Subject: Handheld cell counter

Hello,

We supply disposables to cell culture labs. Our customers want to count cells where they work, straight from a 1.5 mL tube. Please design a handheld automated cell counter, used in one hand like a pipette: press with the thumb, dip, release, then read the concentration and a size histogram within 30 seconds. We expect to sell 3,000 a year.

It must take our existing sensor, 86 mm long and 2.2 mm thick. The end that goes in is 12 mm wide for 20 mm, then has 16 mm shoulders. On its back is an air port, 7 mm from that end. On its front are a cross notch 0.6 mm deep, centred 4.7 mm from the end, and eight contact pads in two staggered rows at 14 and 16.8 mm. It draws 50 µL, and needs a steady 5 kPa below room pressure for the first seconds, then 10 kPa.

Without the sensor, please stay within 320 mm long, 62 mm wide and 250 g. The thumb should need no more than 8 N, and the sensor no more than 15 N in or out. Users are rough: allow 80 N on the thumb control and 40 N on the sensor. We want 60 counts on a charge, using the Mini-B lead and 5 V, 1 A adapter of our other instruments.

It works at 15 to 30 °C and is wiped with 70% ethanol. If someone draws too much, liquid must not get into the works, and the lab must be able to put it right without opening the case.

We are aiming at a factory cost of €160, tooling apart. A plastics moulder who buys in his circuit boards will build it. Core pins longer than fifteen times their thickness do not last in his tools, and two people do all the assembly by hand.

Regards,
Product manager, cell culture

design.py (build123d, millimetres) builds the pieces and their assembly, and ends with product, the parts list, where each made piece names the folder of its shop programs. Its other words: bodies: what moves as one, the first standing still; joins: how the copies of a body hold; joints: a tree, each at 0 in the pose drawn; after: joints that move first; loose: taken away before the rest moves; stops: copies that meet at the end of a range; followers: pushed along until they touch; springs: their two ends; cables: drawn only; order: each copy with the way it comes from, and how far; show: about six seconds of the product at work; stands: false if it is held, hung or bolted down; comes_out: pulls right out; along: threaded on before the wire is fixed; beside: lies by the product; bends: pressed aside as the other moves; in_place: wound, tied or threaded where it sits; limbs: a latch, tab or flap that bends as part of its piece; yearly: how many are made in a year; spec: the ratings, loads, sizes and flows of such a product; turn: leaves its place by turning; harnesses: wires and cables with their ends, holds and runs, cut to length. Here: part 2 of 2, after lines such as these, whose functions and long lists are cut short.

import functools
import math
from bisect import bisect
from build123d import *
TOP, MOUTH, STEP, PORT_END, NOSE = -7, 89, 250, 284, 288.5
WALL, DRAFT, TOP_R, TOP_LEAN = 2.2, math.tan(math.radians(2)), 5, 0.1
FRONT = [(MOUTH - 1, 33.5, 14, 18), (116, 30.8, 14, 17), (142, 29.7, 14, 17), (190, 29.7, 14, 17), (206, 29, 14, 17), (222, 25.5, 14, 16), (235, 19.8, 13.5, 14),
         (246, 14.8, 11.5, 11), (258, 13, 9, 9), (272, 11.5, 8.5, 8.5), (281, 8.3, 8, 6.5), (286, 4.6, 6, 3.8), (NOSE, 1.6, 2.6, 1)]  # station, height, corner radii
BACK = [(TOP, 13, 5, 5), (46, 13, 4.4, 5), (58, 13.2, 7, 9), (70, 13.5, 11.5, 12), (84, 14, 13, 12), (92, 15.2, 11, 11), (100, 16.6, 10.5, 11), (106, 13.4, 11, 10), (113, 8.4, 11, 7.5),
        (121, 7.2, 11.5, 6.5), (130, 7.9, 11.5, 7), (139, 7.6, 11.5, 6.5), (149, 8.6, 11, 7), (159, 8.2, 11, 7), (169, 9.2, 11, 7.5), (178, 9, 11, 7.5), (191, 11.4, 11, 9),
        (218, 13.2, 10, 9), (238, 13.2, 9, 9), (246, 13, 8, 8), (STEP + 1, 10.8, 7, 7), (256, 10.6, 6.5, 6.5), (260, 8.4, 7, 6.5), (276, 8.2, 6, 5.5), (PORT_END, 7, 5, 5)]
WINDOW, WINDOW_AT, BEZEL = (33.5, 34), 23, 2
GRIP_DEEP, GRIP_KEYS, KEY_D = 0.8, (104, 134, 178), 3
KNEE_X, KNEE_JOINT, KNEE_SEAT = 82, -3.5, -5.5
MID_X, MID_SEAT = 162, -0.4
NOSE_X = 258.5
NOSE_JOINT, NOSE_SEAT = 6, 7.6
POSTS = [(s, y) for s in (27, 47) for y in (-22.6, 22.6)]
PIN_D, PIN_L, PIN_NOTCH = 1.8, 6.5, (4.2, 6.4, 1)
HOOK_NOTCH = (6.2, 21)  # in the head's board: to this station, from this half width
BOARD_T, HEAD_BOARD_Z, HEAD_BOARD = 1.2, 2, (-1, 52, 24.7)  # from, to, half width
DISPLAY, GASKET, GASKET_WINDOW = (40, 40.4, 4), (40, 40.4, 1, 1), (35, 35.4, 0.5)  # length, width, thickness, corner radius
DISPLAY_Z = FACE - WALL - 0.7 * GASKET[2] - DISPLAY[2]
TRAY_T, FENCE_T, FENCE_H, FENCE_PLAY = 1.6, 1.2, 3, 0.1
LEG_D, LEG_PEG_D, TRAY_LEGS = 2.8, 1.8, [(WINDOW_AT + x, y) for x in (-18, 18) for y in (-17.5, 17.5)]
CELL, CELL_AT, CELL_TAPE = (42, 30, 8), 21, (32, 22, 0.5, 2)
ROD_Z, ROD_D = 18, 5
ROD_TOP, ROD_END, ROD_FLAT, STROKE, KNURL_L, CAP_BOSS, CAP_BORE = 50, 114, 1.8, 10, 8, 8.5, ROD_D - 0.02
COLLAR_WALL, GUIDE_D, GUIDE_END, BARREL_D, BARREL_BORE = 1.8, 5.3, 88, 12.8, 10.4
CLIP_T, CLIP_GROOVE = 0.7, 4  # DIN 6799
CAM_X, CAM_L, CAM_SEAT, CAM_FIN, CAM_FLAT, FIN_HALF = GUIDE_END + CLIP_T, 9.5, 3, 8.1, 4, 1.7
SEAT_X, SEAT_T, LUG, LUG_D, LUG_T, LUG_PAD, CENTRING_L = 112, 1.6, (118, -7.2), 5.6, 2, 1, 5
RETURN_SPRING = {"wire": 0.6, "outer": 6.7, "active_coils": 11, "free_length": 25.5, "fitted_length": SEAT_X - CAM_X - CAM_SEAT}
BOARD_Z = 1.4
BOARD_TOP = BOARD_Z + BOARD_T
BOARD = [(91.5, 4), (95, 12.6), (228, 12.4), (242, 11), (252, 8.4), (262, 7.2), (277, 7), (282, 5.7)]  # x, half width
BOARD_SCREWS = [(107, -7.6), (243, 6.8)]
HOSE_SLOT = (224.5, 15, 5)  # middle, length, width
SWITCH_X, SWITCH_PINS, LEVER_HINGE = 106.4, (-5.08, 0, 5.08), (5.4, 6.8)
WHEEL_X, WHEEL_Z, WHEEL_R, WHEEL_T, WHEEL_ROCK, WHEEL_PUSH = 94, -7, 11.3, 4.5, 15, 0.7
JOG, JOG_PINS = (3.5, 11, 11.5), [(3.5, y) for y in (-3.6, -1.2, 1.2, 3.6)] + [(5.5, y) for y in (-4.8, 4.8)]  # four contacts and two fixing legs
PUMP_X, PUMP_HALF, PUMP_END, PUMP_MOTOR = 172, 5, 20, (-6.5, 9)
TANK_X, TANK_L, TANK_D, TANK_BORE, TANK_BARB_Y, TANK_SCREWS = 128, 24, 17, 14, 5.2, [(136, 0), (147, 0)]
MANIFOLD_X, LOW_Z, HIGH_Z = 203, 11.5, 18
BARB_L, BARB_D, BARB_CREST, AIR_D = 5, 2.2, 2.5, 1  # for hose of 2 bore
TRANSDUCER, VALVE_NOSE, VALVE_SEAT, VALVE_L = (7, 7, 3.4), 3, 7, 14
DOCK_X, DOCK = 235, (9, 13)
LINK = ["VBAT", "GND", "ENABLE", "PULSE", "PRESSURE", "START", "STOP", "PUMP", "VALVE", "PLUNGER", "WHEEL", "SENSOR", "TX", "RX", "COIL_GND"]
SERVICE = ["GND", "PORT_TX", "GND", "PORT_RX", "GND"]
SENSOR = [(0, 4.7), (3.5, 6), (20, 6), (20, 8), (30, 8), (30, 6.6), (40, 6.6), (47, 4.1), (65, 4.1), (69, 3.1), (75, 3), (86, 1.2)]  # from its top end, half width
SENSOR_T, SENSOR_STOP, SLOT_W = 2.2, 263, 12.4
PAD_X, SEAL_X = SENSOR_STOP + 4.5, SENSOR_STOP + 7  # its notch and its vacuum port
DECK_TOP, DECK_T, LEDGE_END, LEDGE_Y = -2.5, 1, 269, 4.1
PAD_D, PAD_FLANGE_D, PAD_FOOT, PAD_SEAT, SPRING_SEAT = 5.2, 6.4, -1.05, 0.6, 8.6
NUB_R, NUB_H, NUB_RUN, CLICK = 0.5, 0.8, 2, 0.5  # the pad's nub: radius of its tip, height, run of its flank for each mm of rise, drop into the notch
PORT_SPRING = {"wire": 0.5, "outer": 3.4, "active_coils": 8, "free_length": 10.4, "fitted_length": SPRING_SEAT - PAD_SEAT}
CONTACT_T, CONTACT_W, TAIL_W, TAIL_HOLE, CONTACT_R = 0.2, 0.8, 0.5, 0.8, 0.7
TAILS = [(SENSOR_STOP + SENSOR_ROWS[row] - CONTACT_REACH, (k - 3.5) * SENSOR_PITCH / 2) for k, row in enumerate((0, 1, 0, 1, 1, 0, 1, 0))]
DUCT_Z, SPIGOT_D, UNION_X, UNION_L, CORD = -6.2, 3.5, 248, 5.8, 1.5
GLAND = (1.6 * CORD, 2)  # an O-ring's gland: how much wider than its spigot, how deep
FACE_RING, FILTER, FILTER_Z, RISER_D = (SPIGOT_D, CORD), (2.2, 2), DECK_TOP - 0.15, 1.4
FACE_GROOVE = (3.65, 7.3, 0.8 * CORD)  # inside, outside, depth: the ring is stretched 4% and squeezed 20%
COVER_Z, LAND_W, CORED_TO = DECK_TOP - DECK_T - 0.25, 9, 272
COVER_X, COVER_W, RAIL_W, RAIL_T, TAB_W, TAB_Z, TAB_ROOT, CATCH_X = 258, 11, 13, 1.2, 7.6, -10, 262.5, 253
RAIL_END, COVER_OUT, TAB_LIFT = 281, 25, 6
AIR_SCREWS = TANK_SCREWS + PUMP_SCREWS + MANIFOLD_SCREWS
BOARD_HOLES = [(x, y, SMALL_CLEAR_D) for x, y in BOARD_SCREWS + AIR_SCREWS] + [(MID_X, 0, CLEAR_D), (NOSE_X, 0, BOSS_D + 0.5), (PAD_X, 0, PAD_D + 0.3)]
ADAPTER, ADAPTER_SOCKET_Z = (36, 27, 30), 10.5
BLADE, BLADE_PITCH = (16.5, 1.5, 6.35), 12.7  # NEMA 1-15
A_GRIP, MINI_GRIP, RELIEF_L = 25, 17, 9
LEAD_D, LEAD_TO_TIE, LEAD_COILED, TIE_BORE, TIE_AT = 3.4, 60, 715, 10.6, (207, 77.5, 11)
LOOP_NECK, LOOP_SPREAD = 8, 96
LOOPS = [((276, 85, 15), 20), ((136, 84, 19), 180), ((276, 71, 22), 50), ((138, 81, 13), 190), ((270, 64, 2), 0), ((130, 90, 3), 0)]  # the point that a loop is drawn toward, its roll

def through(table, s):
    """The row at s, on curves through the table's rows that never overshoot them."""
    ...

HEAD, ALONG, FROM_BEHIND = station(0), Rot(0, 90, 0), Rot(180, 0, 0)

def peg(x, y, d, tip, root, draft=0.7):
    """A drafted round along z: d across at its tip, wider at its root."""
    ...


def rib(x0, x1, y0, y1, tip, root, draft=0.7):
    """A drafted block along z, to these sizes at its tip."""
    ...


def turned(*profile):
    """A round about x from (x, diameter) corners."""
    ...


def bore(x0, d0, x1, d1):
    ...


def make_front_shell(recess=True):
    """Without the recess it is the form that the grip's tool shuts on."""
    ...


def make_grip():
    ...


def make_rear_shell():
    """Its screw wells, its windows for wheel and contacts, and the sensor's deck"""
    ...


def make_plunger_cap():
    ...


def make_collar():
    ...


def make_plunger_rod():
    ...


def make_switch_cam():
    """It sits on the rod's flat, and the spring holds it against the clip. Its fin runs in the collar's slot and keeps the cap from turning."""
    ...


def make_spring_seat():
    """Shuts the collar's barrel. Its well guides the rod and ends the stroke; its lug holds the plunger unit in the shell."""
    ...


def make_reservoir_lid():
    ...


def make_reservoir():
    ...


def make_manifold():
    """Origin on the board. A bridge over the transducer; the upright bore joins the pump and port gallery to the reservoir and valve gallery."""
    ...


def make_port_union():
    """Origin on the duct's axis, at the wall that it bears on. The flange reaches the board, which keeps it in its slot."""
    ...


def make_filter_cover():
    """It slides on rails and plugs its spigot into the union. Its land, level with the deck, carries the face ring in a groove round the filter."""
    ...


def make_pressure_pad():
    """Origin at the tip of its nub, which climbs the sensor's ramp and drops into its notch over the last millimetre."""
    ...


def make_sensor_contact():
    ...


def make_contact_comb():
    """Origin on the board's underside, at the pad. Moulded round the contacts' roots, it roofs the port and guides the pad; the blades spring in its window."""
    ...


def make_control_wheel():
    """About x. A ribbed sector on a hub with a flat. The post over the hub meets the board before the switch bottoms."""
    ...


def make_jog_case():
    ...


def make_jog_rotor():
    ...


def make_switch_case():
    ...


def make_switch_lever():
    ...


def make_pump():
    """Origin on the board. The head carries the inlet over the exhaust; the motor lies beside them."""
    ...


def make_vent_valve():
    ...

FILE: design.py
def make_transducer():
    with BuildPart() as transducer:
        Box(*TRANSDUCER, align=(Align.CENTER, Align.CENTER, Align.MIN))
        Cylinder(1.5, 6.2, align=(Align.CENTER, Align.CENTER, Align.MIN))
        add(peg(0, 0, AIR_D, 2, 7), mode=Mode.SUBTRACT)
    return transducer.part


def make_main_board():
    with BuildPart() as board:
        with BuildSketch():
            Polygon(*[(x, -y) for x, y in BOARD], *reversed(BOARD), align=None)
            with Locations((HOSE_SLOT[0], 0)):
                SlotOverall(*HOSE_SLOT[1:], mode=Mode.SUBTRACT)
            for x, y, d in BOARD_HOLES + [(SWITCH_X + x, 0, 1.2) for x in SWITCH_PINS] + [(WHEEL_X + x, y, 0.9) for x, y in JOG_PINS] + [(x, y, TAIL_HOLE) for x, y in TAILS]:
                with Locations((x, y)):
                    Circle(d / 2, mode=Mode.SUBTRACT)
        extrude(amount=BOARD_T)
    return board.part


def make_head_board():
    start, end, half = HEAD_BOARD
    with BuildPart() as board:
        with BuildSketch():
            with Locations(((start + end) / 2, 0)):
                RectangleRounded(end - start, 2 * half, 2)
            with Locations(*[(s, math.copysign(half, y)) for s, y in POSTS]):
                RectangleRounded(*PIN_NOTCH, mode=Mode.SUBTRACT)
            with Locations(*[(start, side * half) for side in (-1, 1)]):
                RectangleRounded(2 * (HOOK_NOTCH[0] - start), 2 * (half - HOOK_NOTCH[1]), 1, mode=Mode.SUBTRACT)
            with Locations(*TRAY_LEGS):
                Circle(LEG_PEG_D / 2 + 0.05, mode=Mode.SUBTRACT)
        extrude(amount=BOARD_T)
    return board.part


def slab(long, wide, thick, r):
    with BuildPart() as piece:
        with BuildSketch():
            RectangleRounded(long, wide, r)
        extrude(amount=thick)
    return piece.part


def make_display():
    return slab(*DISPLAY, 0.5)


def make_display_gasket():
    with BuildPart() as gasket:
        add(slab(*GASKET))
        add(slab(*GASKET_WINDOW[:2], 1, GASKET_WINDOW[2]), mode=Mode.SUBTRACT)
    return gasket.part


def make_display_tray():
    """Origin on the display's back. It stands on four legs pegged in the head's board, and its fences keep the display under the window."""
    x, y, foot = DISPLAY[0] / 2 + FENCE_PLAY, DISPLAY[1] / 2 + FENCE_PLAY, HEAD_BOARD_Z + BOARD_T - DISPLAY_Z
    with BuildPart() as tray:
        add(Pos(0, 0, -TRAY_T) * slab(2 * (x + FENCE_T), DISPLAY[1] - 0.4, TRAY_T, 1))
        add(rib(-12, -1, -y - FENCE_T, y + FENCE_T, -TRAY_T, 0, 0))
        for side in (-1, 1):
            add(rib(-12, -1, side * y, side * (y + FENCE_T), FENCE_H, -TRAY_T))
            add([rib(start, start + FENCE_T, side * 9, side * 18, FENCE_H, -TRAY_T) for start in (-x - FENCE_T, x)])
        for s, across in TRAY_LEGS:
            add([peg(s - WINDOW_AT, across, LEG_D, foot, -TRAY_T), peg(s - WINDOW_AT, across, LEG_PEG_D, foot - 2 * BOARD_T, foot, 0)])
    return tray.part


def make_cell_tape():
    return slab(*CELL_TAPE)


def make_cell():
    with BuildPart() as cell:
        Box(*CELL, align=(Align.CENTER, Align.CENTER, Align.MIN))
        fillet(cell.edges().filter_by(Axis.X), 2.4)
    return cell.part


def make_contact_block():
    with BuildPart() as block:
        Box(DOCK[0], DOCK[1], WALL + 0.6, align=(Align.CENTER, Align.CENTER, Align.MIN))
        add(rib(-DOCK[0] / 2 - 1.5, DOCK[0] / 2 + 1, -3.5, 3.5, WALL + 0.15, WALL + 1.2, 0))  # its flange lies on the wall
        add(make_rear_contacts(), mode=Mode.SUBTRACT)
    return block.part


def make_rear_contacts():
    with BuildPart() as contacts:
        with GridLocations(0, 2.4, 1, len(SERVICE)):
            Box(DOCK[0] - 1.5, 1.4, 0.4, align=(Align.CENTER, Align.CENTER, Align.MIN))
            add(rib(-1, 1, -0.4, 0.4, 0.4, 1.6, 25))  # anchors
    return contacts.part


def make_filter():
    with BuildPart() as disc:
        Cylinder(FILTER[0] / 2, FILTER[1], align=(Align.CENTER, Align.CENTER, Align.MAX))
    return disc.part


def make_sensor():
    """Origin at its top end, on its back. Inlet, aperture, 50 microlitre metering channel and vacuum port lie inside."""
    port, crest, deep = SEAL_X - SENSOR_STOP, PAD_X - SENSOR_STOP - NUB_R - NUB_RUN * CLICK, CLICK + 0.1
    with BuildPart() as sensor:
        with BuildSketch():
            Polygon(*[(x, -y) for x, y in SENSOR], *reversed(SENSOR), align=None)
        extrude(amount=SENSOR_T)
        with BuildSketch(Plane.XZ):
            Polygon((0, SENSOR_T - 0.9), (crest - 0.1, SENSOR_T), (0, SENSOR_T), align=None)
            Polygon((0, 0), (1.5, 0), (0, 0.5), align=None)
        extrude(amount=8, both=True, mode=Mode.SUBTRACT)
        with BuildSketch(Plane.XZ):  # the notch that it clicks by
            floor = (crest + NUB_RUN * deep, crest + NUB_RUN * deep + 2 * NUB_R)
            Polygon((crest, SENSOR_T), (floor[0], SENSOR_T - deep), (floor[1], SENSOR_T - deep), (floor[1] + NUB_RUN * deep, SENSOR_T), align=None)
        extrude(amount=2.5, both=True, mode=Mode.SUBTRACT)
        add([rib(port, 87, -0.5, 0.5, 0.6, 1.6, 0), rib(12, 37, -1, 1, 0.6, 1.6, 0), peg(port, 0, 1.2, 1.6, -1)], mode=Mode.SUBTRACT)
    return sensor.part


def make_spring(sizes):
    with BuildPart() as spring:
        with BuildSketch():
            Circle(sizes["outer"] / 2)
            Circle(sizes["outer"] / 2 - sizes["wire"], mode=Mode.SUBTRACT)
        extrude(amount=sizes["fitted_length"])
    return spring.part


def make_return_spring():
    return make_spring(RETURN_SPRING)


def make_port_spring():
    return make_spring(PORT_SPRING)


def make_clip():
    with BuildPart() as clip:
        with BuildSketch():
            Circle(4.5)
            Circle(CLIP_GROOVE / 2, mode=Mode.SUBTRACT)
            Rectangle(5, 3.4, align=(Align.MIN, Align.CENTER), mode=Mode.SUBTRACT)
        extrude(amount=CLIP_T)
    return clip.part


def make_o_ring(inner, cord):
    with BuildPart() as ring:
        Torus((inner + cord) / 2, cord / 2)
    return ring.part


def make_screw(d, long):
    head, high = 1.92 * d, 0.83 * d
    with BuildPart() as screw:
        with BuildSketch(Plane.XZ):
            Polygon((0, -long), (0.2, -long), (d / 2, 0.8 * d - long), (d / 2, 0), (head / 2, 0), (head / 2, 0.55 * high), (head / 3, high), (0, high), align=None)
        revolve()
        with BuildSketch(Plane.XY.offset(high)):
            Rectangle(d, d / 4)
            Rectangle(d / 4, d)
        extrude(amount=-0.6 * high, mode=Mode.SUBTRACT)
    return screw.part


def make_adapter():
    """Origin on the bench, under the face that carries the blades."""
    with BuildPart() as adapter:
        Box(*ADAPTER, align=(Align.MIN, Align.CENTER, Align.MIN))
        fillet(adapter.edges().filter_by(Axis.X), 4.5)
        fillet(adapter.faces().sort_by(Axis.X)[-1].edges(), 1.5)
        with BuildSketch(Plane.YZ.offset(6)):  # the seam of its case
            with Locations((0, ADAPTER[2] / 2)):
                Rectangle(40, 40)
                RectangleRounded(ADAPTER[1] - 0.4, ADAPTER[2] - 0.4, 4.3, mode=Mode.SUBTRACT)
        extrude(amount=0.3, mode=Mode.SUBTRACT)
        with Locations((ADAPTER[0], 0, ADAPTER_SOCKET_Z)):
            Box(12.2, 12, 4.47, align=(Align.MAX, Align.CENTER, Align.CENTER), mode=Mode.SUBTRACT)  # USB-A
    return adapter.part


def make_adapter_blades():
    with BuildPart() as blades:
        with Locations(*[(0, side * BLADE_PITCH / 2, ADAPTER[2] / 2) for side in (-1, 1)]):
            Box(*BLADE, align=(Align.MAX, Align.CENTER, Align.CENTER))
        fillet(blades.edges().filter_by(Axis.Y).group_by(Axis.X)[0], 1.2)
        with Locations((4.3 - BLADE[0], 0, ADAPTER[2] / 2)):
            Cylinder(1.6, ADAPTER[1], rotation=(90, 0, 0), mode=Mode.SUBTRACT)
    return blades.part


def plug_grip(outline, thick):
    """A moulded grip along x from its front face, with a ribbed strain relief."""
    end = outline[-1][0]
    with BuildPart() as grip:
        with BuildSketch():
            Polygon(*[(x, -y) for x, y in outline], *reversed(outline), align=None)
        extrude(amount=thick / 2, both=True)
        fillet(grip.edges().filter_by(Axis.Z, reverse=True), 0.8)
        add(bore(end, 4.6, end + RELIEF_L, 4.4))
        add([bore(end + 1 + 3 * k, 7 - 0.4 * k, end + 3 + 3 * k, 6.8 - 0.4 * k) for k in range(3)])
    return grip.part


def make_usb_a_plug():
    with BuildPart() as plug:
        add(plug_grip([(0, 7.5), (15, 7.5), (17.5, 5.6), (A_GRIP, 5.4)], 7.6))
        Box(12, 12, 4.5, align=(Align.MAX, Align.CENTER, Align.CENTER))
    return plug.part


def make_mini_plug():
    return plug_grip([(0, 5.4), (5, 5.4), (8, 4.9), (12, 5.4), (MINI_GRIP, 3.8)], 8)


def make_mini_plug_shell():
    with BuildPart() as shell:
        with BuildSketch(Plane.YZ):  # USB Mini-B
            Polygon((-3.4, 1.5), (-3.4, 0), (-2.8, -1.5), (2.8, -1.5), (3.4, 0), (3.4, 1.5), align=None)
            Rectangle(5, 1.4, mode=Mode.SUBTRACT)
        extrude(amount=-6.5)
    return shell.part


def make_twist_tie():
    r = TIE_BORE / 2 + 0.7
    with BuildPart() as tie:
        for tail in ([(0, -2.5, r - 0.7), (-2, -2, 11), (-9, 3, 11.5), (-15, 7, 4)], [(0, -r, 0), (-4, -9, -1), (-13, -11, -4.5), (-22, -13, 0.9 - TIE_AT[2])]):
            with BuildLine() as path:
                Spline(*tail)
            with BuildSketch(Plane(path.line @ 0, z_dir=path.line % 0)):
                Circle(0.9)
            sweep()
        add(turned((-1.5, TIE_BORE), (-1.5, 2 * r), (1.5, 2 * r), (1.5, TIE_BORE)))
    return tie.part


PITCH, ROLL = 3.5, 96.2
POSE = Pos(0, 0, 29.56) * Rot(0, PITCH, 0) * Rot(ROLL, 0, 0)
CHARGER = Pos(79, 100, 0) * Rot(0, 0, -14)
A_PLUG = CHARGER * Pos(ADAPTER[0], 0, ADAPTER_SOCKET_Z)
MINI_PLUG = Pos(288.5, 81, 4) * Rot(0, 0, 185)
CELL_Z = WALL - BACK[0][1] + CELL_TAPE[2]
DOCK_Z = -through(BACK, DOCK_X)[0]
PAD_LIFT = DECK_TOP + SENSOR_T - PAD_FOOT
SENSOR_OUT = 60
LINED_UP = POSE * Pos(SENSOR_STOP + SENSOR_OUT, 0, DECK_TOP)
TIP_AXIS = Vector(1 / math.tan(math.radians(PITCH / 2)), 1 / math.tan(math.radians(ROLL / 2)), -1).normalized()
TIP_ANGLE = 2 * math.degrees(math.acos(math.cos(math.radians(PITCH / 2)) * math.cos(math.radians(ROLL / 2))))
TIP_MOVE = Vector(0, -12, LINED_UP.position.Z)
TIP_MOVE -= Vector(TIP_MOVE.dot(TIP_AXIS) / TIP_AXIS.X, 0, 0)
SENSOR_AT = LINED_UP.position - TIP_MOVE
TIP_AT = SENSOR_AT + TIP_MOVE / 2 + TIP_AXIS.cross(TIP_MOVE) / (2 * math.tan(math.radians(TIP_ANGLE / 2)))

if __name__ == "__main__":
    small_screw, case_screw = make_screw(2.2, 6.5), make_screw(2.9, 9.5)
    contact = make_sensor_contact()
    assembly = Compound(children=[
        POSE * make_rear_shell(),  # Rear shell-1
        POSE * make_front_shell(),  # Front shell-1
        POSE * make_grip(),  # Grip-1
        POSE * Pos(KNEE_X, 0, KNEE_SEAT) * FROM_BEHIND * case_screw,  # Case screw-1
        POSE * Pos(MID_X, 0, MID_SEAT) * FROM_BEHIND * case_screw,  # Case screw-2
        POSE * Pos(NOSE_X, 0, NOSE_SEAT) * case_screw,  # Case screw-3
        POSE * Pos(ROD_TOP, 0, ROD_Z) * make_plunger_cap(),  # Plunger cap-1
        POSE * Pos(ROD_TOP, 0, ROD_Z) * make_plunger_rod(),  # Plunger rod-1
        POSE * Pos(MOUTH, 0, ROD_Z) * make_collar(),  # Collar-1
        POSE * Pos(GUIDE_END, 0, ROD_Z) * ALONG * make_clip(),  # Retaining clip-1
        POSE * Pos(CAM_X, 0, ROD_Z) * make_switch_cam(),  # Switch cam-1
        POSE * Pos(CAM_X + CAM_SEAT, 0, ROD_Z) * ALONG * make_return_spring(),  # Return spring-1
        POSE * Pos(SEAT_X, 0, ROD_Z) * make_spring_seat(),  # Spring seat-1
        POSE * Pos(*LUG, ROD_Z - LUG_T / 2 - LUG_PAD) * FROM_BEHIND * make_screw(2.2, 9.5),  # Lug screw-1
        POSE * Pos(0, 0, BOARD_Z) * make_main_board(),  # Main board-1
        *[POSE * Pos(x, y, BOARD_TOP) * small_screw for x, y in BOARD_SCREWS],  # Board screw
        POSE * Pos(SWITCH_X, 0, BOARD_TOP) * make_switch_case(),  # Plunger switch-1
        POSE * Pos(SWITCH_X, 0, BOARD_TOP) * make_switch_lever(),  # Plunger switch lever-1
        POSE * Pos(WHEEL_X, 0, WHEEL_Z) * make_jog_case(),  # Jog switch-1
        POSE * Pos(WHEEL_X, 0, WHEEL_Z) * make_jog_rotor(),  # Jog switch stem-1
        POSE * Pos(WHEEL_X, 0, WHEEL_Z) * make_control_wheel(),  # Control wheel-1
        POSE * Pos(TANK_X, 0, ROD_Z) * make_reservoir(),  # Reservoir-1
        POSE * Pos(TANK_X, 0, ROD_Z) * make_reservoir_lid(),  # Reservoir lid-1
        POSE * Pos(PUMP_X, 0, BOARD_TOP) * make_pump(),  # Pump-1
        POSE * Pos(MANIFOLD_X, 0, BOARD_TOP) * make_manifold(),  # Manifold-1
        POSE * Pos(MANIFOLD_X, 0, BOARD_TOP) * make_transducer(),  # Pressure transducer-1
        POSE * Pos(MANIFOLD_X, 0, BOARD_TOP + TRANSDUCER[2] + 0.8) * make_o_ring(3, 1),  # Transducer O-ring-1
        POSE * Pos(MANIFOLD_X + VALVE_SEAT - GLAND[1] / 2, 0, HIGH_Z) * ALONG * make_o_ring(VALVE_NOSE, CORD),  # Valve O-ring-1
        POSE * Pos(MANIFOLD_X + VALVE_SEAT, 0, HIGH_Z) * make_vent_valve(),  # Vent valve-1
        *[POSE * Pos(x, y, BOARD_Z) * FROM_BEHIND * small_screw for x, y in AIR_SCREWS],  # Mounting screw
        POSE * Pos(DOCK_X, 0, DOCK_Z) * make_contact_block(),  # Contact block-1
        POSE * Pos(DOCK_X, 0, DOCK_Z) * make_rear_contacts(),  # Rear contacts-1
        *[POSE * Pos(x, y, BOARD_Z) * contact for x, y in TAILS],  # Sensor contact
        POSE * Pos(PAD_X, 0, BOARD_Z) * make_contact_comb(),  # Contact comb-1
        POSE * Pos(PAD_X, 0, PAD_FOOT) * make_pressure_pad(),  # Pressure pad-1
        POSE * Pos(PAD_X, 0, PAD_SEAT) * make_port_spring(),  # Port spring-1
        POSE * Pos(UNION_X, 0, DUCT_Z) * make_port_union(),  # Port union-1
        POSE * Pos(UNION_X - GLAND[1] / 2, 0, DUCT_Z) * ALONG * make_o_ring(SPIGOT_D, CORD),  # Spigot O-ring-1
        POSE * Pos(SEAL_X, 0, DECK_TOP - FACE_GROOVE[2] + CORD / 2) * make_o_ring(*FACE_RING),  # Face O-ring-1
        POSE * make_filter_cover(),  # Filter cover-1
        POSE * Pos(SEAL_X, 0, FILTER_Z) * make_filter(),  # Filter-1
        POSE * HEAD * Pos(CELL_AT, 0, CELL_Z - CELL_TAPE[2]) * make_cell_tape(),  # Cell tape-1
        POSE * HEAD * Pos(CELL_AT, 0, CELL_Z) * make_cell(),  # Cell-1
        POSE * HEAD * Pos(0, 0, HEAD_BOARD_Z) * make_head_board(),  # Head board-1
        POSE * HEAD * Pos(WINDOW_AT, 0, DISPLAY_Z) * make_display_tray(),  # Display tray-1
        POSE * HEAD * Pos(WINDOW_AT, 0, DISPLAY_Z) * make_display(),  # Display-1
        POSE * HEAD * Pos(WINDOW_AT, 0, DISPLAY_Z + DISPLAY[2]) * make_display_gasket(),  # Display gasket-1
        Pos(SENSOR_AT) * make_sensor(),  # Counting sensor-1
        CHARGER * make_adapter(),  # Adapter-1
        CHARGER * make_adapter_blades(),  # Adapter blades-1
        A_PLUG * make_usb_a_plug(),  # USB-A plug-1
        MINI_PLUG * make_mini_plug(),  # Mini-B plug-1
        MINI_PLUG * make_mini_plug_shell(),  # Mini-B plug shell-1
        Pos(*TIE_AT) * make_twist_tie(),  # Twist tie-1
    ])


def at(x, y, z, place=POSE):
    return list((place * Pos(x, y, z)).position)


def way(x, y, z, place=POSE):
    return list((place * Pos(x, y, z)).position - place.position)


def copies(name, count):
    return [f"{name}-{k + 1}" for k in range(count)]


def put(what, source, travel=20):
    return {"put": [what] if isinstance(what, str) else what, "from": source, "travel": travel}


def made(name, material, finish, **more):
    return {name: {"folder": name.lower().replace(" ", "_"), "material": material, "finish": finish, **more}}


def bought(names, what, material, finish, grams, **more):
    return {name: {"bought": what, "material": material, "finish": finish, "grams": grams, **more} for name in names.split(", ")}


def end(copy, by, place, out, **more):
    return {"on": copy, "by": by, "at": place, "out": out, **more}


def hose(name, after, a, b, *run):
    """From a barb on the board that points to the nose, to one that points to the head."""
    return {"name": name, "after": after, "ends": {"a": end(a[0], "fitting", at(*a[1:]), NOSEWARD, after="@board"), "b": end(b[0], "fitting", at(*b[1:]), HEADWARD)},
            "runs": [["a", *run, "b"]], "cables": [{"kind": "silicone hose, 2 bore", "d": 3, "from": "a", "to": "b"}]}


def coil(net):
    return [("+3V0", "AWG30 red", 0.15), (net, "AWG30 black", 0.15)]


def signals(nets, *power):
    return [(net, "AWG30 red" if net == "VBAT" else "AWG30 black" if "GND" in net else "AWG32 white", 0.4 if net in power else 0.01) for net in nets]


def leads(name, after, unit, board, ref, run, wires, **more):
    """Wires from a bought unit to a socket on a board, pin for pin."""
    return {"name": name, "after": after, "ends": {"a": unit, "b": {"board": board, "ref": ref}}, "runs": [["a", *run, "b"]],
            "wires": [[net, f"a.{k}", f"b.{k}", size, amps] for k, (net, size, amps) in enumerate(wires, 1)], **more}


def act(name, joint, start, stop, grip, place, by, curve, hold="Rear shell-1", **more):
    entry = {"act": name, "joint": joint, "from": start, "to": stop, "grip": grip, "at": place, "hold": hold, "by": by, "curve": curve, "source": "worked", **more}
    return {key: value for key, value in entry.items() if value is not None}


def lead_run():
    """The USB lead passes its tie seven times, looping to right and left in turn."""
    passes, via = [Vector(TIE_AT) + (0, y, z) for y, z in STRANDS], []
    for k, (aim, roll) in enumerate(LOOPS):
        out, wide = Vector((-1) ** k * LOOP_NECK, 0, 0), Vector(0, LOOP_SPREAD, 0).rotate(Axis.X, roll)
        loop = Bezier(*(passes[k] + out * n for n in (0, 1, 2)), Vector(aim) - wide, Vector(aim) + wide, *(passes[k + 1] + out * n for n in (2, 1, 0)))
        via += [list(loop @ (step / 24)) for step in range(1, 25)]
    return {"via": ["a", LEAD_TO_TIE, "tie", LEAD_COILED, *via, list(passes[-1] + (LOOP_NECK, 0, 0)), "b"], "dressed": True}


STRANDS = [(0, 0)] + [((LEAD_D + 0.1) * math.cos(a), (LEAD_D + 0.1) * math.sin(a)) for a in map(math.radians, (30, 150, 90, 210, 270, 330))]
IN_HEAD, COIL_RETURN = POSE * HEAD, "COIL_GND>GND"
NOSEWARD, HEADWARD, FRONTWARD, REARWARD = way(1, 0, 0), way(-1, 0, 0), way(0, 0, 1), way(0, 0, -1)
FACEWARD, DOWN_HEAD, ACROSS, UP = way(0, 0, 1, IN_HEAD), way(1, 0, 0, IN_HEAD), way(0, 1, 0), [0, 0, 1]
WHITE, MAGENTA, BLACK = "#f4f4f2 plastic", "#c0186c plastic", "black plastic"
CONTACTS = copies("Sensor contact", len(TAILS))
CAP_TOP, WHEEL_RIM, SENSOR_GRIP = at(47.5, 0, ROD_Z), at(WHEEL_X, 0, WHEEL_Z - WHEEL_R), at(36, 0, SENSOR_T, Pos(SENSOR_AT))
PORT_DRAG = ["Port spring-1", *([name, "Counting sensor-1"] for name in ("Pressure pad-1", "Face O-ring-1", *CONTACTS))]

product = {
    "name": "Handheld automated cell counter",
    "yearly": 3000,
    "pieces": {
        **made("Rear shell", "PC-ABS", WHITE), **made("Front shell", "PC-ABS", WHITE), **made("Grip", "TPE", "#8f9597 plastic"),
        **made("Plunger cap", "ABS", MAGENTA), **made("Collar", "ABS", MAGENTA), **made("Filter cover", "PP medical", MAGENTA),
        **made("Plunger rod", "stainless steel 303", "stainless steel"), **made("Switch cam", "acetal (POM)", WHITE), **made("Spring seat", "ABS", BLACK),
        **made("Return spring", "stainless steel 304", "stainless steel"), **made("Port spring", "stainless steel 304", "stainless steel"), **made("Pressure pad", "acetal (POM)", WHITE),
        **made("Control wheel", "ABS", BLACK), **made("Reservoir", "PP medical", WHITE), **made("Reservoir lid", "PP medical", WHITE),
        **made("Manifold", "PP medical", WHITE), **made("Port union", "PP medical", WHITE), **made("Sensor contact", "phosphor bronze", "gold", flexible=True),
        **made("Contact comb", "PBT-GF30", BLACK), **made("Main board", "FR4", "green"), **made("Head board", "FR4", "green"),
        **made("Display tray", "ABS", BLACK), **made("Display gasket", "foam", "black"), **made("Cell tape", "foam", "white"),
        "Case screw": {"bought": "TAPPING 2.9x9.5"}, "Lug screw": {"bought": "TAPPING 2.2x9.5"}, "Board screw": {"bought": "TAPPING 2.2x6.5"}, "Mounting screw": {"bought": "TAPPING 2.2x6.5"},
        "Retaining clip": {"bought": "DIN6799 4"},
        **{f"{name} O-ring": {"bought": f"ORING {size}", "material": "silicone"} for name, size in (("Face", "3.5x1.5"), ("Spigot", "3.5x1.5"), ("Valve", "3x1.5"), ("Transducer", "3x1"))},  # 50 Shore A
        **bought("Plunger switch", "lever microswitch, upright on pins, 0.8 N, 30 V 0.1 A", "pbt", BLACK, 0.5),
        **bought("Plunger switch lever", "lever microswitch, upright on pins, 0.8 N, 30 V 0.1 A", "stainless steel 301", "stainless steel", 0.1),
        **bought("Jog switch, Jog switch stem", "jog switch with push, on pins, spring-centred, 15 degrees each way, 2.5 N, 12 V 10 mA", "pbt", BLACK, 0.4),
        **bought("Pump", "micro diaphragm vacuum pump 3 V 0.4 W, 0.3 L/min, 25 kPa", "pps", BLACK, 11),
        **bought("Vent valve", "miniature solenoid vent valve, normally shut, plug-in, 3 V 0.4 W", "stainless steel 430", "stainless steel", 3),
        **bought("Pressure transducer", "pressure transducer 0 to -40 kPa, 3.3 V, analogue, SOP-6", "pps", BLACK, 0.4),
        **bought("Filter", "hydrophobic porous PTFE filter 2.2 x 2", "PTFE", "white", 0.01),
        **bought("Contact block", "5-way contact block with leads", "pbt", BLACK, 0.5), **bought("Rear contacts", "5-way contact block with leads", "brass", "gold", 0.2),
        **bought("Cell", "lithium pouch cell 803040, 3.7 V, 1 Ah, with protection board and thermistor", "cell in aluminium foil", "aluminium", 19),
        **bought("Display", "colour LCD display module 1.8 inch with backlight, SPI, 3.3 V 0.15 W", "glass", "#0b0b10 plastic", 9),
        **bought("Counting sensor", "disposable counting sensor 86 x 16, 60 micrometre aperture", "PC", "clear", 2.3),
        **bought("Adapter", "plug-in USB power adapter 5 V 1 A, double insulated", "PC", BLACK, 30), **bought("Adapter blades", "plug-in USB power adapter 5 V 1 A, double insulated", "brass", "nickel", 2.4),
        **bought("USB-A plug", "USB-A plug, moulded on its lead", "pvc", BLACK, 5),
        **bought("Mini-B plug", "USB Mini-B plug, moulded on its lead", "pvc", BLACK, 2.5), **bought("Mini-B plug shell", "USB Mini-B plug, moulded on its lead", "brass", "nickel", 0.4),
        **bought("Twist tie", "twist tie, plastic-coated wire", "pvc", BLACK, 0.3)},

    "bodies": {"frame": ["Rear shell-1"], "plunger": ["Plunger cap-1", "Plunger rod-1", "Retaining clip-1", "Switch cam-1"], "lever": ["Plunger switch lever-1"],
               "wheel": ["Control wheel-1", "Jog switch stem-1"], "pad": ["Pressure pad-1"], "cover": ["Filter cover-1", "Filter-1", "Face O-ring-1"], "sensor": ["Counting sensor-1"]},
    "joins": [["Grip-1", "Front shell-1", "overmould"], ["Front shell-1", "Rear shell-1", "snap"], ["Plunger cap-1", "Plunger rod-1", "press"], ["Filter-1", "Filter cover-1", "press"],
              ["Spring seat-1", "Collar-1", "weld"], ["Reservoir lid-1", "Reservoir-1", "weld"],  # ultrasonic
              ["Control wheel-1", "Jog switch stem-1", "press"],  # a push fit: the flat turns the stem, and the shell's window keeps the wheel on it
              *([name, "Main board-1", "solder"] for name in ["Plunger switch-1", "Jog switch-1", "Pressure transducer-1", *CONTACTS]), ["Contact block-1", "Rear shell-1", "glue"],
              *(["Contact comb-1", name, "overmould"] for name in CONTACTS),
              ["USB-A plug-1", "Adapter-1", "press"],  # plugged in by hand and held by the socket's springs
              ["Cell tape-1", "Rear shell-1", "glue"], ["Cell-1", "Cell tape-1", "glue"], ["Display gasket-1", "Display-1", "glue"]],  # both foams are self-adhesive
    "joints": [{"name": "plunger", "type": "slide", "on": "frame", "moves": "plunger", "at": at(MOUTH, 0, ROD_Z), "axis": NOSEWARD, "range": [0, STROKE]},
               {"name": "switch", "type": "hinge", "on": "frame", "moves": "lever", "at": at(SWITCH_X + LEVER_HINGE[0], 0, BOARD_TOP + LEVER_HINGE[1]), "axis": way(0, -1, 0), "range": [0, 12.5]},
               {"name": "wheel", "type": "turn-slide", "on": "frame", "moves": "wheel", "at": at(WHEEL_X, 0, WHEEL_Z), "axis": FRONTWARD, "about": NOSEWARD,
                "range": {"slide": [0, WHEEL_PUSH], "turn": [-WHEEL_ROCK, WHEEL_ROCK]}},
               {"name": "pad", "type": "slide", "on": "frame", "moves": "pad", "at": at(PAD_X, 0, BOARD_Z), "axis": FRONTWARD, "range": [0, PAD_LIFT + 0.2]},  # as far as the thickest sensor lifts it; it is free for 3
               {"name": "cover", "type": "slide", "on": "frame", "moves": "cover", "at": at(SEAL_X, 0, COVER_Z), "axis": NOSEWARD, "range": [0, COVER_OUT], "after": {"tab": TAB_LIFT}, "comes_out": True},
               {"name": "sensor", "type": "turn-slide", "on": "frame", "moves": "sensor", "at": list(TIP_AT), "axis": HEADWARD, "about": list(TIP_AXIS),
                "range": {"slide": [0, SENSOR_OUT], "turn": [0, TIP_ANGLE]}, "after": {"sensor.turn": TIP_ANGLE}, "loose": True}],
    "stops": [{"joint": "plunger", "at": 0, "between": ["Retaining clip-1", "Collar-1"]}, {"joint": "plunger", "at": STROKE, "between": ["Plunger rod-1", "Spring seat-1"]},
              {"joint": "wheel.slide", "at": WHEEL_PUSH, "between": ["Control wheel-1", "Main board-1"]}],
    "limbs": [{"name": "tab", "of": "Filter cover-1", "box": [[STEP - 5, -TAB_W / 2 - 0.1, TAB_Z - 8], [TAB_ROOT, TAB_W / 2 + 0.1, TAB_Z + 1]], "at": at(TAB_ROOT, 0, TAB_Z - 0.5), "axis": way(0, -1, 0), "range": [0, TAB_LIFT]}],
    "followers": [{"joint": "switch", "between": ["Plunger switch lever-1", "Switch cam-1"], "toward": -1}, {"joint": "pad", "between": ["Pressure pad-1", "Counting sensor-1"], "toward": -1}],
    "bends": [[name, "Counting sensor-1"] for name in CONTACTS],
    "springs": [{"copy": "Return spring-1", "from": ["plunger", at(CAM_X + CAM_SEAT, 0, ROD_Z)], "to": ["frame", at(SEAT_X, 0, ROD_Z)]},
                {"copy": "Port spring-1", "from": ["pad", at(PAD_X, 0, PAD_SEAT)], "to": ["frame", at(PAD_X, 0, SPRING_SEAT)]}],
    "order": [
        put("Rear shell-1", REARWARD), put(["Contact block-1", "Rear contacts-1"], FRONTWARD),
        {"group": "union", "steps": [put("Port union-1", FRONTWARD), put("Spigot O-ring-1", NOSEWARD)]}, put("@union", FRONTWARD),
        {"group": "tank", "steps": [put("Reservoir-1", FRONTWARD), put("Reservoir lid-1", HEADWARD)]},
        {"group": "connector", "steps": [put(CONTACTS, FRONTWARD), put("Contact comb-1", FRONTWARD)]},
        {"group": "board", "steps": [
            put("Main board-1", FRONTWARD), put("Pressure transducer-1", FRONTWARD), put(["Jog switch-1", "Jog switch stem-1"], REARWARD), put("@connector", REARWARD),
            put(["Plunger switch-1", "Plunger switch lever-1"], FRONTWARD), put("Control wheel-1", HEADWARD), put("Transducer O-ring-1", FRONTWARD), put("Manifold-1", FRONTWARD),
            put("Valve O-ring-1", NOSEWARD), put("Vent valve-1", NOSEWARD), put("Pump-1", FRONTWARD), put("@tank", FRONTWARD), put(copies("Mounting screw", len(AIR_SCREWS)), REARWARD)]},
        put("@board", FRONTWARD, 40), put(copies("Board screw", 2), FRONTWARD, 30), put("Pressure pad-1", FRONTWARD), put("Port spring-1", FRONTWARD),
        *(put(name, FRONTWARD if name == "Head board-1" else FACEWARD, 30) for name in ("Cell tape-1", "Cell-1", "Head board-1", "Display tray-1", "Display-1", "Display gasket-1")),
        {"group": "rod", "steps": [put("Plunger rod-1", HEADWARD), put("Retaining clip-1", FRONTWARD), put("Switch cam-1", NOSEWARD, 30)]},
        {"group": "plunger unit", "steps": [put("Collar-1", HEADWARD), put("@rod", NOSEWARD, 70), put("Return spring-1", NOSEWARD, 30), put("Spring seat-1", NOSEWARD), put("Plunger cap-1", HEADWARD)]},
        {"group": "front", "steps": [put("Front shell-1", FRONTWARD), put("Grip-1", FRONTWARD, 40), put("@plunger unit", HEADWARD, 90), put("Lug screw-1", REARWARD, 30)]},
        {"put": ["@front"], "path": [way(0, 0, PIN_L + 1), way(0, 0, 7.5, IN_HEAD), way(0, 0, 50)]},
        put(["Case screw-1", "Case screw-2"], REARWARD, 30), put("Case screw-3", FRONTWARD),
        {"group": "cover", "steps": [put("Filter cover-1", FRONTWARD), put("Filter-1", FRONTWARD), put("Face O-ring-1", FRONTWARD)]}, put("@cover", NOSEWARD, 45), put("Counting sensor-1", UP),
        put(["Adapter-1", "Adapter blades-1"], UP, 40), put("USB-A plug-1", way(1, 0, 0, CHARGER)), put(["Mini-B plug-1", "Mini-B plug shell-1"], UP), {"put": ["Twist tie-1"], "in_place": "tied"}],
    "stands": False,
    "harnesses": [
        hose("Reservoir hose", "@board", ("Reservoir-1", TANK_X + TANK_L + 0.5, TANK_BARB_Y, ROD_Z), ("Manifold-1", MANIFOLD_X - 3, 0, HIGH_Z), 49, at(168, TANK_BARB_Y, ROD_Z)),
        hose("Pump hose", "@board", ("Pump-1", PUMP_X + PUMP_HALF + 0.5, 0, LOW_Z), ("Manifold-1", MANIFOLD_X - 3.5, 0, LOW_Z), 22),
        hose("Port hose", "@union", ("Manifold-1", MANIFOLD_X + 3.5, 0, LOW_Z), ("Port union-1", UNION_X - UNION_L - 0.5, 0, DUCT_Z), 43, at(HOSE_SLOT[0], 0, BOARD_TOP)),
        leads("Pump leads", "@board", end("Pump-1", "lead", at(PUMP_X + PUMP_END, *PUMP_MOTOR), NOSEWARD), "Main board-1", "J2", [22, at(196.5, -4.5, 7), at(197.5, 0, 6), at(197, 6, 4.5)], coil("PUMP_LOW")),
        leads("Valve leads", "@board", end("Vent valve-1", "lead", at(MANIFOLD_X + VALVE_SEAT + VALVE_L, 0, HIGH_Z), NOSEWARD), "Main board-1", "J3", [25, at(229, -2, 15), at(234, -6, 9)], coil("VALVE_LOW")),
        leads("Contact leads", "Contact block-1", end("Contact block-1", "lead", at(DOCK_X - DOCK[0] / 2 - 1.5, 0, DOCK_Z + WALL + 0.7), HEADWARD, row=ACROSS), "Main board-1", "J4",
              [75, at(219, -2, -8), at(214, -7, -6), at(213, 0, -4), at(213, 7, -6), at(207, 6, -8), at(204, 0, -6)], signals(SERVICE)),
        leads("Board link", "Head board-1", {"board": "Main board-1", "ref": "J1"}, "Head board-1", "J1", [23, "tape", 55, at(96, 8, 4.4), at(85, 8, 0), at(68, 6, -5)], signals(LINK[:-1] + [COIL_RETURN], "VBAT", COIL_RETURN),
              holds={"tape": {"by": "tape", "on": "Main board-1", "at": at(101, 7, 4.2), "along": HEADWARD}}),
        leads("Cell leads", "Head board-1", end("Cell-1", "lead", at(CELL_AT + CELL[0] / 2, -5, CELL_Z + CELL[2] / 2, IN_HEAD), DOWN_HEAD, row=ACROSS), "Head board-1", "BT1",
              [30, at(54, -6, -6.5, IN_HEAD), at(59, -10, -3, IN_HEAD)], signals(["VBAT", "GND", "NTC"], "VBAT", "GND")),
        {"name": "Display tail", "after": "Display-1", "runs": [["a", 15, at(50, 0, 7.5, IN_HEAD), "b"]], "cables": [{"kind": "FFC 10-way 0.5 pitch", "from": "a", "to": "b", "amps": 0.05}],
         "ends": {"a": end("Display-1", "lead", at(WINDOW_AT + DISPLAY[0] / 2, 0, DISPLAY_Z + 1, IN_HEAD), DOWN_HEAD, row=ACROSS), "b": {"board": "Head board-1", "ref": "J4"}}},
        {"name": "USB lead", "runs": [lead_run()], "cables": [{"kind": "black USB cable", "d": LEAD_D, "from": "a", "to": "b", "amps": 0.5}],
         "ends": {"a": end("USB-A plug-1", "mould", at(A_GRIP + RELIEF_L, 0, 0, A_PLUG), way(1, 0, 0, A_PLUG)), "b": end("Mini-B plug-1", "mould", at(MINI_GRIP + RELIEF_L, 0, 0, MINI_PLUG), way(1, 0, 0, MINI_PLUG))},
         "holds": {"tie": {"by": "Twist tie-1", "at": list(TIE_AT), "along": [1, 0, 0]}}}],
    "beside": ["Adapter-1", "Counting sensor-1"],
    "spec": {
        "grams": 230,
        "volts": 3.7, "watts": 1.2, "wetted": ["Counting sensor-1"], "meets": ["water"], "range_c": [15, 30],  # the water is buffered saline with cells
        "loads": [{"joint": "plunger", "newtons": 80}, {"joint": "sensor.slide", "newtons": 40}, {"on": "Control wheel-1", "newtons": 30, "way": FRONTWARD, "at": WHEEL_RIM},
                  {"in": "Reservoir-1", "bar": 0.25}],  # below the room's pressure, here and in the flow
        "work": [{"drive": "plunger", "by": "finger", "out": "switch", "travel": 10, "newtons": 8}],
        "flows": [{"of": "air", "bar": 0.1, "in": at(SEAL_X, 0, DUCT_Z + 0.7), "out": at(PUMP_X + PUMP_HALF + 1, 0, LOW_Z), "bore": 0.9}],
        "acts": [
            act("lift", None, 0, 100, "Front shell-1", at(150, 0, through(FRONT, 150)[0] - GRIP_DEEP), ["weight"], [[0, 0], [2, 1.9], [100, 1.9]], hold=None, mate="handheld cell counter"),
            act("key press", "wheel.slide", 0, WHEEL_PUSH, "Control wheel-1", WHEEL_RIM, ["dome of the bought jog switch"], [[0, 0.5], [0.4, 2.5], [0.55, 1.5], [WHEEL_PUSH, 3]]),
            act("insert sensor", "sensor.slide", 0, SENSOR_OUT, "Counting sensor-1", SENSOR_GRIP, PORT_DRAG, [[0, 0], [44, 0], [49, 1], [53, 2.5], [55.5, 4], [57.9, 11], [58.2, 8], [59, 8], [59.2, 3], [59.9, 3], [SENSOR_OUT, 11]]),
            act("plunger first stop", "plunger", 0, STROKE, "Plunger cap-1", CAP_TOP, ["Return spring-1"], [[0, 2.4], [5.5, 4.9], [6.5, 5.9], [STROKE, 7]]),
            act("scroll", "wheel.turn", 0, WHEEL_ROCK, "Control wheel-1", WHEEL_RIM, ["centring spring of the bought jog switch"], [[0, 0.5], [WHEEL_ROCK, 1.1]]),
            act("pull sensor", "sensor.slide", SENSOR_OUT, 0, "Counting sensor-1", SENSOR_GRIP, PORT_DRAG, [[SENSOR_OUT, 12], [59, 13.5], [58.8, 8], [58, 8], [57.5, 4.5], [53, 2.5], [49, 1], [44, 0], [0, 0]])]},
    "show": [{"move": {"wheel.slide": WHEEL_PUSH}, "seconds": 0.3}, {"move": {"wheel.slide": 0}, "seconds": 0.2}, {"light": True, "seconds": 0.3},
             {"move": {"sensor.turn": TIP_ANGLE}, "seconds": 0.7}, {"move": {"sensor.slide": SENSOR_OUT}, "seconds": 1}, {"move": {"plunger": STROKE}, "seconds": 1}, {"move": {"plunger": 0}, "seconds": 0.7},
             {"move": {"wheel.turn": WHEEL_ROCK}, "seconds": 0.4}, {"move": {"wheel.turn": -WHEEL_ROCK}, "seconds": 0.5}, {"move": {"wheel.turn": 0}, "seconds": 0.3}, {"move": {"sensor.slide": 0}, "seconds": 0.8}],
}
